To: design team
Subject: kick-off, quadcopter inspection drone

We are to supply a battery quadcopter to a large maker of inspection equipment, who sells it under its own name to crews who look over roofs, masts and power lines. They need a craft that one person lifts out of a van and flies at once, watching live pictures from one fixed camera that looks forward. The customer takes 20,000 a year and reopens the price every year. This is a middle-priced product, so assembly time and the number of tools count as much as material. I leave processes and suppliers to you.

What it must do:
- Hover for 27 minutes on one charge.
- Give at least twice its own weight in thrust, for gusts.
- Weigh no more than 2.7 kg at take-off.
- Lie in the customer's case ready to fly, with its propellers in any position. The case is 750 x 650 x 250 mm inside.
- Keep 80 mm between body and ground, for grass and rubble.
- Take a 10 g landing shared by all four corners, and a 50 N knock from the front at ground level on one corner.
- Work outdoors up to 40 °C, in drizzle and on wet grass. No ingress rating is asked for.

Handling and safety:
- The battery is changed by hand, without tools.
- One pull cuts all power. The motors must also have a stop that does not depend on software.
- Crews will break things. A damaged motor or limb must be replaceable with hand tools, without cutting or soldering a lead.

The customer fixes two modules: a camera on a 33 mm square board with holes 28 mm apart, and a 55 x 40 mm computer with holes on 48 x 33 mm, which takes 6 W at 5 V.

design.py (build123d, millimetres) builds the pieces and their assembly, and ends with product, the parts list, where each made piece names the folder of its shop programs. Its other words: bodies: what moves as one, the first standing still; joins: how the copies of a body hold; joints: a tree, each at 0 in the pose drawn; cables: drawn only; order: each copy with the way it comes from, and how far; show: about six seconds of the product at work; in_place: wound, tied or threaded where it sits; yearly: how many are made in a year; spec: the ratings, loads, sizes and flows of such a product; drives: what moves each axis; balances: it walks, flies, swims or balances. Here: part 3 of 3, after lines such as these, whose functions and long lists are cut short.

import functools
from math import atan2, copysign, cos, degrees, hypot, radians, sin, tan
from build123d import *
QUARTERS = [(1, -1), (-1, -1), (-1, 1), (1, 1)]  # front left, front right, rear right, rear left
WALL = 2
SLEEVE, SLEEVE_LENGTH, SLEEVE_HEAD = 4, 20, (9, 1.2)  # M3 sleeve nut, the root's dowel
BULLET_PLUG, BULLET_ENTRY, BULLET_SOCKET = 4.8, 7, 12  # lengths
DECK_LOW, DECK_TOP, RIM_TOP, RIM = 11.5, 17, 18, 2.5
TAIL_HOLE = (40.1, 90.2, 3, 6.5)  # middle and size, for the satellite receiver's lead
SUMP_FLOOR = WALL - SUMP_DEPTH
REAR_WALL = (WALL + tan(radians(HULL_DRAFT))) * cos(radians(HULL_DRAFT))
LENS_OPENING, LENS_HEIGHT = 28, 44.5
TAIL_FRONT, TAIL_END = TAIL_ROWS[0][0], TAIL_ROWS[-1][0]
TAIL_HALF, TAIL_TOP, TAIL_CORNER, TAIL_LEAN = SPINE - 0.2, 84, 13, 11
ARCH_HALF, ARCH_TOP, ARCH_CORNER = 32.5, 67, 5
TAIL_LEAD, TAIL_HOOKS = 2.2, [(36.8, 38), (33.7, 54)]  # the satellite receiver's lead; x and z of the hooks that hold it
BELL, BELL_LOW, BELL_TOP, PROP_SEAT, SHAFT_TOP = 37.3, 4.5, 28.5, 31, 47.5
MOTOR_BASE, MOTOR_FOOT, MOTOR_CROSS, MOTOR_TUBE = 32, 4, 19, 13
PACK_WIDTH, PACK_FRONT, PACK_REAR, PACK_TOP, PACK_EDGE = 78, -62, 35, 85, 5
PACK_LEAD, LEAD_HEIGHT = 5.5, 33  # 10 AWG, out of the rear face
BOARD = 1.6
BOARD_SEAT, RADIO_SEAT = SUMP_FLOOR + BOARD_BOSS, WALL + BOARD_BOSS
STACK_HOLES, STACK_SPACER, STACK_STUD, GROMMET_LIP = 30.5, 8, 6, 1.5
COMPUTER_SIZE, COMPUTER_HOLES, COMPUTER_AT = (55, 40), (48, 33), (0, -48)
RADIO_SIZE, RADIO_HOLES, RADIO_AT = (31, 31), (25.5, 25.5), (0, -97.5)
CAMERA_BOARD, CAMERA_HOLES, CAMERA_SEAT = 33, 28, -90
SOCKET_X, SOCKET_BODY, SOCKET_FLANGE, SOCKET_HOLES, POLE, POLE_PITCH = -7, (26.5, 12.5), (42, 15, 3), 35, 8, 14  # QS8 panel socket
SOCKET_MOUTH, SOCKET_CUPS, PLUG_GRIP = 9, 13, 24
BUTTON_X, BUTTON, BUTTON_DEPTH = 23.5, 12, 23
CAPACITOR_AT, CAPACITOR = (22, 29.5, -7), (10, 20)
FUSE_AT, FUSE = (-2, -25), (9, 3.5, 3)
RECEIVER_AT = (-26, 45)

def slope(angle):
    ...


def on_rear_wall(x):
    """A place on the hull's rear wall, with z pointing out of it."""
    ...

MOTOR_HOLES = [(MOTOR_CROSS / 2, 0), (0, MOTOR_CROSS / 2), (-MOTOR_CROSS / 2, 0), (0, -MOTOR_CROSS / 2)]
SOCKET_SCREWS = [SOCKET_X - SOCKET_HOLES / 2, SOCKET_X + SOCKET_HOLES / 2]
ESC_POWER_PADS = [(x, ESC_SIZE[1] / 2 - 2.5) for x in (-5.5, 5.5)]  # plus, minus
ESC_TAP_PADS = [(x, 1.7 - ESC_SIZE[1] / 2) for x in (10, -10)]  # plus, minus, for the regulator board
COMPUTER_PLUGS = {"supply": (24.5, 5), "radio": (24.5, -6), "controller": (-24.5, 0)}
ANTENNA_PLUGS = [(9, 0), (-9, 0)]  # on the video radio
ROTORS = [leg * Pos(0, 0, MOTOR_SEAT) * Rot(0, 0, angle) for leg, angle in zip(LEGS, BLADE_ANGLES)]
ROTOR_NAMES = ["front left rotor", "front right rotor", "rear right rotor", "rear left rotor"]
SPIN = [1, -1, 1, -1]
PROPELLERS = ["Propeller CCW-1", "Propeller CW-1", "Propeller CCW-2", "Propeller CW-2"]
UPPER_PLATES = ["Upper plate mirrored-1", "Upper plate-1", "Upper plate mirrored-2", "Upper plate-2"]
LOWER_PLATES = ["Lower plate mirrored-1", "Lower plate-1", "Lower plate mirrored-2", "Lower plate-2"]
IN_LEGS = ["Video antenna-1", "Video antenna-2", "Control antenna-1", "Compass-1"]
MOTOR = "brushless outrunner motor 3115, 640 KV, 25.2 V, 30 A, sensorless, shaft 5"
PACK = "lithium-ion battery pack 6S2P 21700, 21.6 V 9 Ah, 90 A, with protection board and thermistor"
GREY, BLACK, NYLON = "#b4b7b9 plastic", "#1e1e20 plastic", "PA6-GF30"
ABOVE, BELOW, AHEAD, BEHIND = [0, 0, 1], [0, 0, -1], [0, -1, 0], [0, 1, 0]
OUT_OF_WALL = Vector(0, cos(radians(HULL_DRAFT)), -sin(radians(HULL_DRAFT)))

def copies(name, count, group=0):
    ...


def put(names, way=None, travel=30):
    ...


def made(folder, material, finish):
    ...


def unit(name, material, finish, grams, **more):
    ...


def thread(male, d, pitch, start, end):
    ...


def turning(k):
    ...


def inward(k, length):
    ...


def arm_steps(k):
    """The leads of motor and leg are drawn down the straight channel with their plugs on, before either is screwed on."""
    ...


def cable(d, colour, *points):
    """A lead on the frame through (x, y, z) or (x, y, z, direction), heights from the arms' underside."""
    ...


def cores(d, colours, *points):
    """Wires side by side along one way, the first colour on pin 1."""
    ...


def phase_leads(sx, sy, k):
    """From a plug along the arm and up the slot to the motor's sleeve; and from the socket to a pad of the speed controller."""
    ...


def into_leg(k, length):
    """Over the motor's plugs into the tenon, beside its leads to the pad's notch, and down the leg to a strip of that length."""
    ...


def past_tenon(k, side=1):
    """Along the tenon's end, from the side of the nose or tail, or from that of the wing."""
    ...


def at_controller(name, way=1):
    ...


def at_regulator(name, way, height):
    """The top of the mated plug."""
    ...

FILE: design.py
def at_computer(name, way):
    x, y = COMPUTER_PLUGS[name]
    return COMPUTER_AT[0] + x + copysign(2.3, x), COMPUTER_AT[1] + y, BOARD_SEAT + BOARD + 1.5, (way * copysign(1, x), 0, 0)


def behind_wall(x, distance, way):
    """On the axis of a part in the rear wall."""
    return *(on_rear_wall(x).position + OUT_OF_WALL * distance), tuple(OUT_OF_WALL * way)


def out_of_wall(distance):
    return [round(v, 3) for v in OUT_OF_WALL * distance]


def pack_lead(x, colour):
    """Back through the tail's arch and round into the plug, with room to draw it."""
    _, y, z, _ = plug = behind_wall(x, SOCKET_MOUTH + PLUG_GRIP, -1)
    bend = (LEAD_HEIGHT - z) / 2
    return cable(PACK_LEAD, colour, (x, PACK_REAR - 1, LEAD_HEIGHT, BEHIND), (x, y + 1, LEAD_HEIGHT, BEHIND), (x, y + 1 + bend, z + bend, BELOW), plug)


POLES_AT = [SOCKET_X - POLE_PITCH / 2, SOCKET_X + POLE_PITCH / 2]
PAD_TOP = BOARD_SEAT + BOARD + 0.4
RADIO_SOCKET = RADIO_AT[1] + 15.3, RADIO_SEAT + BOARD + 1.5, AHEAD
FUSE_ENDS = [(FUSE_AT[0] + side * FUSE[0] / 2, FUSE_AT[1], SUMP_FLOOR + FUSE[2] / 2, (-1, 0, 0)) for side in (1, -1)]
INLET_X, *INLET = at_regulator("battery", -1, 9.8)
SUPPLY, SERIAL = ("red", "black"), ("red", "yellow", "white", "black")

# Rails:
#   21.6 V (25.2 full), 18 to 20 A in hover: pack, 10 AWG leads, QS8 plug and socket (110 A, 180 A peak), speed controller and its capacitor.
#     The speed controller holds each motor to 29 A and all four to 90 A, which is 45 A a cell and lifts nearly three times the weight.
#     The pack's own board trips on a short. The thin leads to the regulator board have a 5 A fuse at the speed controller.
#   5 V, 0.4 A of 1, regulator board, with a 1 A fuse and a converter of its own: flight controller, and through it both receivers.
#   5 V, 1.4 A of 3, regulator board, behind a 2 A fuse: computer with camera.
#   12 V, 0.35 A of 1, behind the same fuse: video radio, which idles at low power until the craft is armed.
#   3.3 V, 0.2 A, made on the flight controller: its sensors, the compass, the buzzer and the button's lamp.
# Each motor: one 60 A channel of the speed controller, by three 16 AWG leads with 3.5 mm bullet plugs (50 A); 7 A in hover and 29 A at
# peak torque. It has no encoder, and no brake but the bridge.
# Flight controller: seven wires to the speed controller (four throttles, current, telemetry, ground), serial leads to the computer and
# both receivers, a screened lead to the compass, whose six-pin plug fits no 5 V socket. It reads the pack's voltage through 100k on the
# regulator board.
# Stop: the four throttles pass a gate that only the latched button holds open, so that the button or a broken wire stops the motors
# whatever the processor does. Latching it starts nothing: the pilot steps back and arms the craft by the transmitter, and lamp and
# buzzer tell its state. Pulling the QS8 plug cuts every rail.
# From a distance, a long pulse on the control receiver's servo output shuts the same gate, past the processor, until the button is
# released. Missing pulses leave the gate open.
# Computer: flat cable from the camera, data lead to the video radio. The antennas stand in the legs, clear of the pack, each on its
# own coaxial lead; the compass is in the fourth leg, 200 mm from the pack's leads.
CABLES = [
    *[lead for sx, sy in QUARTERS for k in range(3) for lead in phase_leads(sx, sy, k)],
    *[pack_lead(x, colour) for x, colour in zip(POLES_AT, SUPPLY)],
    *[cable(PACK_LEAD, colour, behind_wall(x, -SOCKET_CUPS, -1), (*pad, PAD_TOP + PACK_LEAD / 2, AHEAD)) for x, pad, colour in zip(POLES_AT, ESC_POWER_PADS, SUPPLY)],
    *[cable(1.2, colour, (CAPACITOR_AT[0] - CAPACITOR[1] / 2, CAPACITOR_AT[1] + dy, CAPACITOR_AT[2] - 2, (-1, 0, 0)), (x + 1, y + 2.4, PAD_TOP - 0.2, (-0.3, -1, 0.3)))
      for dy, (x, y), colour in zip((2.5, -2.5), ESC_POWER_PADS, SUPPLY)],
    cable(1.5, "red", (*ESC_TAP_PADS[0], PAD_TOP + 0.75, AHEAD), FUSE_ENDS[0]),
    cable(1.5, "red", FUSE_ENDS[1], (-13, -25.5, -4, ABOVE), (-11, -26, 7, (0.3, -0.1, 1)), (-3, -29.5, 13, (1, -0.7, 0)), (INLET_X + 1.25, *INLET)),
    cable(1.5, "black", (*ESC_TAP_PADS[1], PAD_TOP + 0.75, (-0.6, -1, 0)), (-15, -25.5, -2, ABOVE), (-13, -27.5, 7, (0.3, -0.2, 1)), (-6, -31.5, 12.6, (1, -0.4, 0)), (INLET_X - 1.25, *INLET)),
    *cores(0.8, ("black", "yellow", "green", *4 * ["white"]), at_controller("speed controller"), (0, -26.8, -1, BELOW), (0, -21.8, BOARD_SEAT + BOARD + 1.5, BEHIND)),
    *cores(0.9, ("red", "red", "black", "black", "yellow"), at_regulator("controller", 1, 7.3), (-16, -52, 10.5, BEHIND), (-18, -25, 10.5, BEHIND), (-4, 33, 10.5, BEHIND), (-4, 36, 7.6, BELOW),
           at_controller("supply", -1)),
    *cores(1.3, SUPPLY, at_regulator("computer", 1, 8), (19, -57, 11, (1, 1, 0)), (29, -47, 6, (0.8, 0.6, -1)), (31.6, -43.5, -2, BELOW), at_computer("supply", -1)),
    *cores(1, SUPPLY, at_regulator("radio", 1, 7.3), (-2, -66, 10, (-0.3, -1, 0)), (-3, -74, 9.8, AHEAD), (-3, *RADIO_SOCKET)),
    *cores(0.7, SERIAL[1:], at_controller("computer"), (-29, -5, 7.5, (0, -1, 0.3)), (-23, -20, 9, AHEAD), (-27, -35, 4, (-0.6, -1, -0.6)), (-31.5, -44, -3, (0, -1, -1)), at_computer("controller", -1)),
    *cores(0.8, ("white", "yellow", "black"), at_controller("button"), (19, 37.5, 4.5, (1, 0.5, -0.3)), behind_wall(BUTTON_X, 2 - BUTTON_DEPTH, 0)[:3] + (BELOW,)),
    *cores(0.6, (*SERIAL, "green"), at_controller("receiver"), (-21, 37.5, 1, (-0.6, 0.2, -1)), (RECEIVER_AT[0], RECEIVER_AT[1] - 7.5, SUMP_FLOOR + 1.2, BELOW)),
    cable(TAIL_LEAD, "black", at_controller("satellite"), (13, 45, 6.8, (1, 0.8, 0.1)), (29, 51, 7.8, (1, 0.3, 0.1)), (40.5, 60, 10, (0.3, 1, 0.4)), (41, 68, 13.2, BEHIND), (40, 85.5, 13, BEHIND),
          (39.8, TAIL_HOLE[1] + 1.5, 19.5, ABOVE), *[(x, TAIL_HOLE[1] + 1.5, z, (-slope(TAIL_LEAN), 0, 1)) for x, z in TAIL_HOOKS],
          (29, 94, 70, (-0.5, 0.3, 1)), (15, 98.5, 75.3, (-1, 0.2, 0)), (-1.8, TAIL_FRONT + WALL + 24.5, ARCH_TOP + WALL + 3.8, (-1, 0, 0))),
    cable(1.4, "black", at_controller("compass"), (31, 5, 7.5, (0.3, 1, 0.5)), (37, 11, 9, (1, 0.2, 0)), (49, 13.5, 9.8, (1, 0.6, 0)), *past_tenon(3, -1), *into_leg(3, 14)),
    cable(1.1, "grey", (RECEIVER_AT[0], RECEIVER_AT[1] + 7.5, SUMP_FLOOR + 1.2, ABOVE), (-28, 53, 2, (-0.3, 0, 1)), *past_tenon(2), *into_leg(2, 36)),
    *[cable(1.1, "grey", (x, RADIO_AT[1] + y, RADIO_SEAT + BOARD + 1.6, (0, 1, 0.4)), (x, -82, 11, BEHIND), (1.6 * x, -71, 10.3, (x / 20, 1, 0)), *past_tenon(k), *into_leg(k, 30))
      for k, (x, y) in enumerate(ANTENNA_PLUGS)],
    cable(0.3, "amber", (0, CAMERA_SEAT + 1, LENS_HEIGHT - 14.5, BELOW), (0, CAMERA_SEAT + 1, DECK_TOP - 2, BELOW), (0, -84, 11.5, BEHIND), (0, -73, 11.3, BEHIND), (0, -69.5, 7, BELOW),
          (0, -69.5, -4.5, BELOW), (0, COMPUTER_AT[1] - 19.5, BOARD_SEAT + BOARD + 1, BEHIND)),
    cable(1.4, "blue", at_computer("radio", 1), (31.6, -55.5, -1, (0, -0.3, 1)), (24, -62, 6.5, (-1, -1, 0.4)), (7, -71, 9.6, (-0.6, -1, 0)), (3, *RADIO_SOCKET)),
]

product = {
    "name": "Quadcopter inspection drone",
    "yearly": 20000,
    "pieces": {
        "Hull": made("hull", NYLON, GREY),
        "Deck": made("deck", NYLON, GREY),
        "Hatch": made("hatch", NYLON, GREY),
        "Arm": made("arm", NYLON, GREY),
        "Arm cover": made("arm_cover", NYLON, GREY),
        "Leg": made("leg", NYLON, GREY),
        "Foot": made("foot", "TPU", BLACK),
        "Upper plate": made("upper_plate", NYLON, BLACK),
        "Upper plate mirrored": made("upper_plate_mirrored", NYLON, BLACK),
        "Lower plate": made("lower_plate", NYLON, BLACK),
        "Lower plate mirrored": made("lower_plate_mirrored", NYLON, BLACK),
        "Propeller CCW": made("propeller_ccw", NYLON, "#5c5c60 plastic"),
        "Propeller CW": made("propeller_cw", NYLON, "#5c5c60 plastic"),
        "Nose hood": made("nose_hood", "ASA", GREY),
        "Nose bulkhead": made("nose_bulkhead", "ASA", GREY),
        "Tail cowl": made("tail_cowl", "ASA", GREY),
        "Tail bulkhead": made("tail_bulkhead", "ASA", "#55575a plastic"),
        "Battery pad": made("battery_pad", "rubber EPDM", "black rubber"),
        "Hatch gasket": made("hatch_gasket", "foam", "black foam"),
        "Lens gasket": made("lens_gasket", "foam", "black foam"),
        "Heat sink": made("heat_sink", "aluminium 6063-T6", "black anodised"),
        "Radio heat sink": made("radio_heat_sink", "aluminium 6063-T6", "black anodised"),
        "Sink guard": made("sink_guard", NYLON, BLACK),
        "Flight controller": made("flight_controller", "FR4", "black"),
        "Regulator board": made("regulator_board", "FR4", "black"),
        "Motor base": unit(MOTOR, "aluminium 7075", "black anodised", 10, threads=[thread(False, 3, 0.5, [x, y, 0], [x, y, MOTOR_FOOT]) for x, y in MOTOR_HOLES]),
        "Motor stator": unit(MOTOR, "silicon steel", "dark grey steel", 32),
        "Motor winding": unit(MOTOR, "copper", "copper", 20),
        "Motor bell": unit(MOTOR, "aluminium and steel", "black anodised", 21),
        "Motor magnets": unit(MOTOR, "neodymium", "nickel", 15),
        "Motor shaft": unit(MOTOR, "stainless steel 420", "steel", 7, threads=[thread(True, 5, 0.8, [0, 0, PROP_SEAT + 4], [0, 0, SHAFT_TOP])]),
        "Motor clip": unit(MOTOR, "spring steel", "blackened steel", 0.2),
        "Motor bearing outer ring": unit(MOTOR, "bearing steel 100Cr6", "steel", 1.2),
        "Motor bearing inner ring": unit(MOTOR, "bearing steel 100Cr6", "steel", 0.7),
        "Propeller washer": {"bought": "ISO7089 M5", "finish": "blackened steel"},
        "Propeller lock nut": unit("DIN 985 low nylon-insert lock nut M5", "steel", "blackened steel", 1.1, threads=[thread(False, 5, 0.8, [0, 0, 0], [0, 0, 5])]),
        "Battery": unit(PACK, "PVC shrink wrap", "#101012 plastic", 22),
        "Battery cells": unit(PACK, "steel cans, nickel strips, ABS holders", "#6f7f95 plastic", 870),
        "Battery protection board": unit(PACK, "FR4", "green", 8),
        "Strap": unit("hook-and-loop battery strap 20 x 450", "fabric", "#29292b fabric", 7),
        "Battery socket": unit("QS8 panel socket, 110 A, 180 A peak", "PA6 and gilt brass", BLACK, 17,
                               threads=[thread(False, 3, 0.5, [x - SOCKET_X, 0, -REAR_WALL], [x - SOCKET_X, 0, -REAR_WALL - SOCKET_FLANGE[2]]) for x in SOCKET_SCREWS]),
        "Battery plug": unit("QS8 anti-spark plug, 110 A, 180 A peak", "PA6 and gilt brass", BLACK, 18),
        "Motor plug": unit("bullet plug 3.5 mm, 50 A, sleeved", "gilt brass", BLACK, 0.7),
        "Motor socket": unit("bullet socket 3.5 mm, 50 A, sleeved", "gilt brass", BLACK, 0.7),
        "Arming button": unit("sealed panel push button 12 mm, latching, 24 V 2 A, lit 3 V", "stainless steel and nylon", "steel", 6, threads=[thread(True, BUTTON, 0.75, [0, 0, 0], [0, 0, -12])]),
        "Button nut with thread lock": unit("panel nut M12x0.75, with thread-locking patch", "brass", "nickel", 1.1, threads=[thread(False, BUTTON, 0.75, [0, 0, 0], [0, 0, 3])]),
        "Speed controller": unit("four-channel brushless speed controller 4 x 60 A, 25.2 V, varnished, with current sensor and current limit, 30.5 mm holes", "FR4", "#14304a plastic", 22),
        "Lead fuse": unit("wire-ended fuse 5 A 125 V, sleeved", "ceramic", BLACK, 0.3),
        "Capacitor": unit("electrolytic capacitor 1000 uF 35 V, low ESR, 10 x 20", "aluminium", "#23232a plastic", 3),
        "Computer": unit("single-board camera computer 55 x 40, 5 V 6 W, varnished", "FR4", "green", 18),
        "Thermal pad": unit("thermal pad 25 x 16 x 3, 6 W/mK", "silicone", "#7fa3c4 rubber", 3.5),
        "Speed controller thermal pad": unit("thermal pad 36 x 20 x 5, 6 W/mK", "silicone", "#7fa3c4 rubber", 10.5),
        "Video radio": unit("digital video radio module 5.8 GHz, 12 V 4 W, varnished, 25.5 mm holes", "FR4", "green", 12),
        "Video antenna": unit("adhesive strip antenna 5.8 GHz", "FR4", "black", 0.6),
        "Camera": unit("board camera with wide-angle lens, 3.3 V 0.8 W", "aluminium and FR4", "black anodised", 24),
        "Camera lens": unit("board camera with wide-angle lens, 3.3 V 0.8 W", "glass", "#0d1418 glass", 2),
        "Satellite receiver": unit("satellite receiver with patch antenna, 5 V 0.3 W", "ceramic and FR4", "#c9b99a plastic", 8),
        "Compass": unit("three-axis compass module, 3.3 V 0.01 W, varnished", "FR4", "green", 0.5),
        "Control receiver": unit("radio control receiver 2.4 GHz with serial port and servo output, 5 V 0.5 W", "FR4", "green", 1.2),
        "Control antenna": unit("adhesive strip antenna 2.4 GHz", "FR4", "black", 0.6),
        "Grommet": unit("silicone damping grommet M3 for a 4 mm hole", "silicone", "#2f6fb5 rubber", 0.1),
        "Standoff with thread lock": unit("hexagon standoff M3 x 8, male and female, with thread-locking patch", "brass", "nickel", 1.6,
                                          threads=[thread(True, 3, 0.5, [0, 0, 0], [0, 0, -STACK_STUD]), thread(False, 3, 0.5, [0, 0, STACK_SPACER], [0, 0, STACK_SPACER - STACK_STUD])]),
        "Computer spacer": unit("round spacer M2.5 x 5, bore 2.7, outside 5, nylon", "PA6", "white plastic", 0.08),
        "Stack insert": {"bought": "INSERT M3x4"},
        "Tail insert": unit("heat-set insert M4 x 4, 6.3 over the knurl, for a 5.6 hole", "brass", "brass", 0.5, threads=[thread(False, 4, 0.7, [0, 0, 0], [0, 0, -4])]),
        "Stack screw with thread lock": {"bought": "ISO7380 M3x8 with thread-locking patch"},
        **{name: unit("ISO 7380-2 flanged button screw M3 x 6, with thread-locking patch", "steel", "blackened steel", 0.6, threads=[thread(True, 3, 0.5, [0, 0, 0], [0, 0, -6])])
           for name in ("Root screw", "Socket screw", "Motor screw with thread lock")},
        "Root sleeve nut": unit("sleeve nut M3, barrel 4 x 20, knurled neck, flat head 9", "stainless steel 304", "blackened steel", 2.1,
                                threads=[thread(False, 3, 0.5, [0, 0, SLEEVE_LENGTH], [0, 0, SLEEVE_LENGTH - 9])]),
        "Tail screw with nylon patch": {"bought": "ISO4762 M4x8 with nylon patch", "finish": "blackened steel"},
        "Hatch screw": unit("ISO 7050 countersunk tapping screw 2.2 x 6.5", "steel", "blackened steel", 0.2, threads=[thread(True, 2.2, -0.8, [0, 0, -0.8], [0, 0, -6.5])]),
        "Post screw": {"bought": "TAPPING 2.9x25", "finish": "blackened steel"},
        "Computer screw": {"bought": "TAPPING 2.2x13"},
        "Leg screw": {"bought": "TAPPING 2.9x9.5", "finish": "blackened steel"},
        "Nose screw": {"bought": "TAPPING 2.9x13", "finish": "blackened steel"},
        "Hood screw": {"bought": "TAPPING 2.2x9.5", "finish": "blackened steel"},
        "Guard screw": {"bought": "TAPPING 2.2x9.5", "finish": "blackened steel"},
        **{f"{job} screw": {"bought": "TAPPING 2.2x6.5", "finish": "blackened steel"} for job in ("Radio", "Sink", "Camera", "Cowl")},
    },
    "bodies": {"frame": ["Hull-1"], **{name: [*turning(k), PROPELLERS[k], f"Propeller washer-{k + 1}", f"Propeller lock nut-{k + 1}"] for k, name in enumerate(ROTOR_NAMES)}},
    "joints": [{"name": name, "type": "hinge", "on": "frame", "moves": name, "at": list(place.position), "axis": [0, 0, 1]} for name, place in zip(ROTOR_NAMES, ROTORS)],
    "drives": [{"joint": name, "by": [f"Motor stator-{k + 1}", f"Motor magnets-{k + 1}"], "rated": 0.25, "peak": 0.4, "speed": 60000, "brake": False} for k, name in enumerate(ROTOR_NAMES)],
    "balances": True,
    "joins": [
        *[[f"Arm cover-{k}", f"Arm-{k}", "weld"] for k in range(1, 5)],  # ultrasonic, in a shear joint
        *[[f"Foot-{k}", f"Leg-{k}", "snap"] for k in range(1, 5)],  # the cup is also stretched 3% over the leg
        *[[insert, "Hull-1", "press"] for insert in copies("Stack insert", 4)],  # knurled and melted in
        *[[insert, "Deck-1", "press"] for insert in copies("Tail insert", 2)],  # knurled and melted in
        *[[nut, plate, "press"] for k, plate in enumerate(LOWER_PLATES) for nut in copies("Root sleeve nut", 2, k)],
        *[[f"Motor socket-{k}", f"Motor plug-{k}", "press"] for k in range(1, 13)],  # held by its spring contacts and drawn by hand
        ["Battery plug-1", "Battery socket-1", "press"],  # held by its spring contacts and drawn by hand
        *[[strap, "Battery-1", "tie"] for strap in copies("Strap", 2)],  # drawn tight and closed by hook and loop
        ["Capacitor-1", "Hull-1", "glue"], ["Lead fuse-1", "Hull-1", "glue"],
        # These have an adhesive back
        *[[pad, "Hatch-1", "glue"] for pad in copies("Battery pad", 2)],
        *[[strip, f"Leg-{k}", "glue"] for k, strip in enumerate(IN_LEGS, 1)],
        ["Satellite receiver-1", "Tail bulkhead-1", "glue"], ["Control receiver-1", "Hull-1", "glue"], ["Hatch gasket-1", "Deck-1", "glue"], ["Lens gasket-1", "Camera-1", "glue"],
        ["Thermal pad-1", "Heat sink-1", "glue"], ["Speed controller thermal pad-1", "Heat sink-1", "glue"], ["Thermal pad-2", "Radio heat sink-1", "glue"],
        # These come joined in their bought units
        ["Camera lens-1", "Camera-1", "glue"], ["Battery protection board-1", "Battery-1", "glue"],
    ],
    "cables": CABLES,
    # The boards lie under the hatch. No wire is soldered to the deck, which lifts off the sleeves and bares the arms' plugs and the video radio.
    "order": [
        {"group": "hull", "steps": [
            put("Hull-1"), put(copies("Stack insert", 4), ABOVE),
            put("Arming button-1", out_of_wall(1)), {"put": ["Button nut with thread lock-1"], "path": [out_of_wall(-BUTTON_DEPTH), [0, 0, 40]]},
            # Socket, capacitor, fuse and motor leads are soldered to the speed controller on the bench, and go in with it as one tested loom
            {"put": ["Battery socket-1"], "path": [out_of_wall(-SOCKET_MOUTH - 4), [0, 0, 40]]}, put(["Speed controller-1", "Capacitor-1", "Lead fuse-1"], ABOVE),
            put(copies("Socket screw", 2), out_of_wall(1)), put(copies("Standoff with thread lock", 4), ABOVE),
            put(["Computer-1", "Video radio-1", "Control receiver-1"], ABOVE), put(copies("Computer spacer", 4), ABOVE), put("Regulator board-1", ABOVE),
            put([*copies("Computer screw", 4), *copies("Radio screw", 4)], ABOVE),
            {"group": "sink", "steps": [put("Heat sink-1"), put(["Thermal pad-1", "Speed controller thermal pad-1"], ABOVE)]},
            put("@sink", BELOW), put("Sink guard-1", BELOW), put(copies("Guard screw", 4), BELOW)]},
        # The lower plates lie in a nest with their sleeves upward, and hull, arms, deck and upper plates are stacked on these
        put(LOWER_PLATES), put(copies("Root sleeve nut", 8), BELOW), put("@hull", ABOVE),
        *[arm_steps(k) for k in range(4)], *[put(f"@arm {k + 1}", ABOVE, 160) for k in range(4)],
        *[put(plug, ABOVE) for plug in copies("Motor plug", 12)],
        *[put(socket, inward(k, 1), BULLET_SOCKET) for k in range(4) for socket in copies("Motor socket", 3, k)],
        {"group": "deck", "steps": [put("Deck-1"), put("Tail insert-1", [1, 0, 0], 15), put("Tail insert-2", [-1, 0, 0], 15), put("Hatch gasket-1", ABOVE)]},
        {"group": "controller", "steps": [put("Flight controller-1"), put(copies("Grommet", 4), ABOVE, 10)]},  # their lips are squeezed through the holes
        put("@controller", ABOVE), put(copies("Stack screw with thread lock", 4), ABOVE),
        put("@deck", ABOVE, 60), put(UPPER_PLATES, ABOVE), put(copies("Root screw", 8), ABOVE, 40), put(copies("Post screw", 8), BELOW, 40),
        {"group": "nose", "steps": [
            put("Nose bulkhead-1"), put(["Camera-1", "Camera lens-1"], AHEAD, 40), put(copies("Camera screw", 4), AHEAD, 40), put("Lens gasket-1", AHEAD)]},
        put("@nose", ABOVE, 40), put(copies("Nose screw", 2), BELOW, 40), put("Nose hood-1", AHEAD, 60), put(copies("Hood screw", 2), AHEAD),
        {"group": "radio sink", "steps": [put("Radio heat sink-1"), put("Thermal pad-2", ABOVE)]}, put("@radio sink", BELOW), put(copies("Sink screw", 2), BELOW),
        {"group": "tail", "steps": [
            put("Tail bulkhead-1"), put("Satellite receiver-1", ABOVE), put("Tail cowl-1", BEHIND, 45), put(copies("Cowl screw", 2), BEHIND)]},
        put("@tail", ABOVE, 40), put("Tail screw with nylon patch-1", [1, 0, 0], 20), put("Tail screw with nylon patch-2", [-1, 0, 0], 20),
        put("Hatch-1", ABOVE), put([*copies("Hatch screw", 6), *copies("Battery pad", 2)], ABOVE),
        put(["Battery-1", "Battery cells-1", "Battery protection board-1"], ABOVE, 80), {"put": copies("Strap", 2), "in_place": "threaded"},
        # Each propeller is balanced on a mandrel, by sanding its heavier tip, before it goes on
        put(PROPELLERS, ABOVE), put(copies("Propeller washer", 4), ABOVE), put(copies("Propeller lock nut", 4), ABOVE),
        # Power comes last. The plug hangs on the pack's leads, which pass through the tail's arch
        put("Battery plug-1", out_of_wall(1), SOCKET_MOUTH + 3),
    ],
    "show": [*[{"move": {name: 360 * spin}, "seconds": 0.5} for name, spin in zip(ROTOR_NAMES, SPIN)],
             {"move": {name: 1080 * spin for name, spin in zip(ROTOR_NAMES, SPIN)}, "seconds": 1.2, "steady": True},
             {"move": {name: 5400 * spin for name, spin in zip(ROTOR_NAMES, SPIN)}, "seconds": 3, "steady": True}],
    "spec": {"grams": 2150, "volts": 21.6, "watts": 390, "run_hours": 0.45, "use": "outdoor", "rpm": 5000,
             "loads": [{"on": f"{name}-{k}", "newtons": force, "way": ABOVE} for name, force in (("Motor base", 22), ("Foot", 55)) for k in (1, 3)]
             + [{"on": "Foot-1", "newtons": 50, "way": BEHIND}]},
}
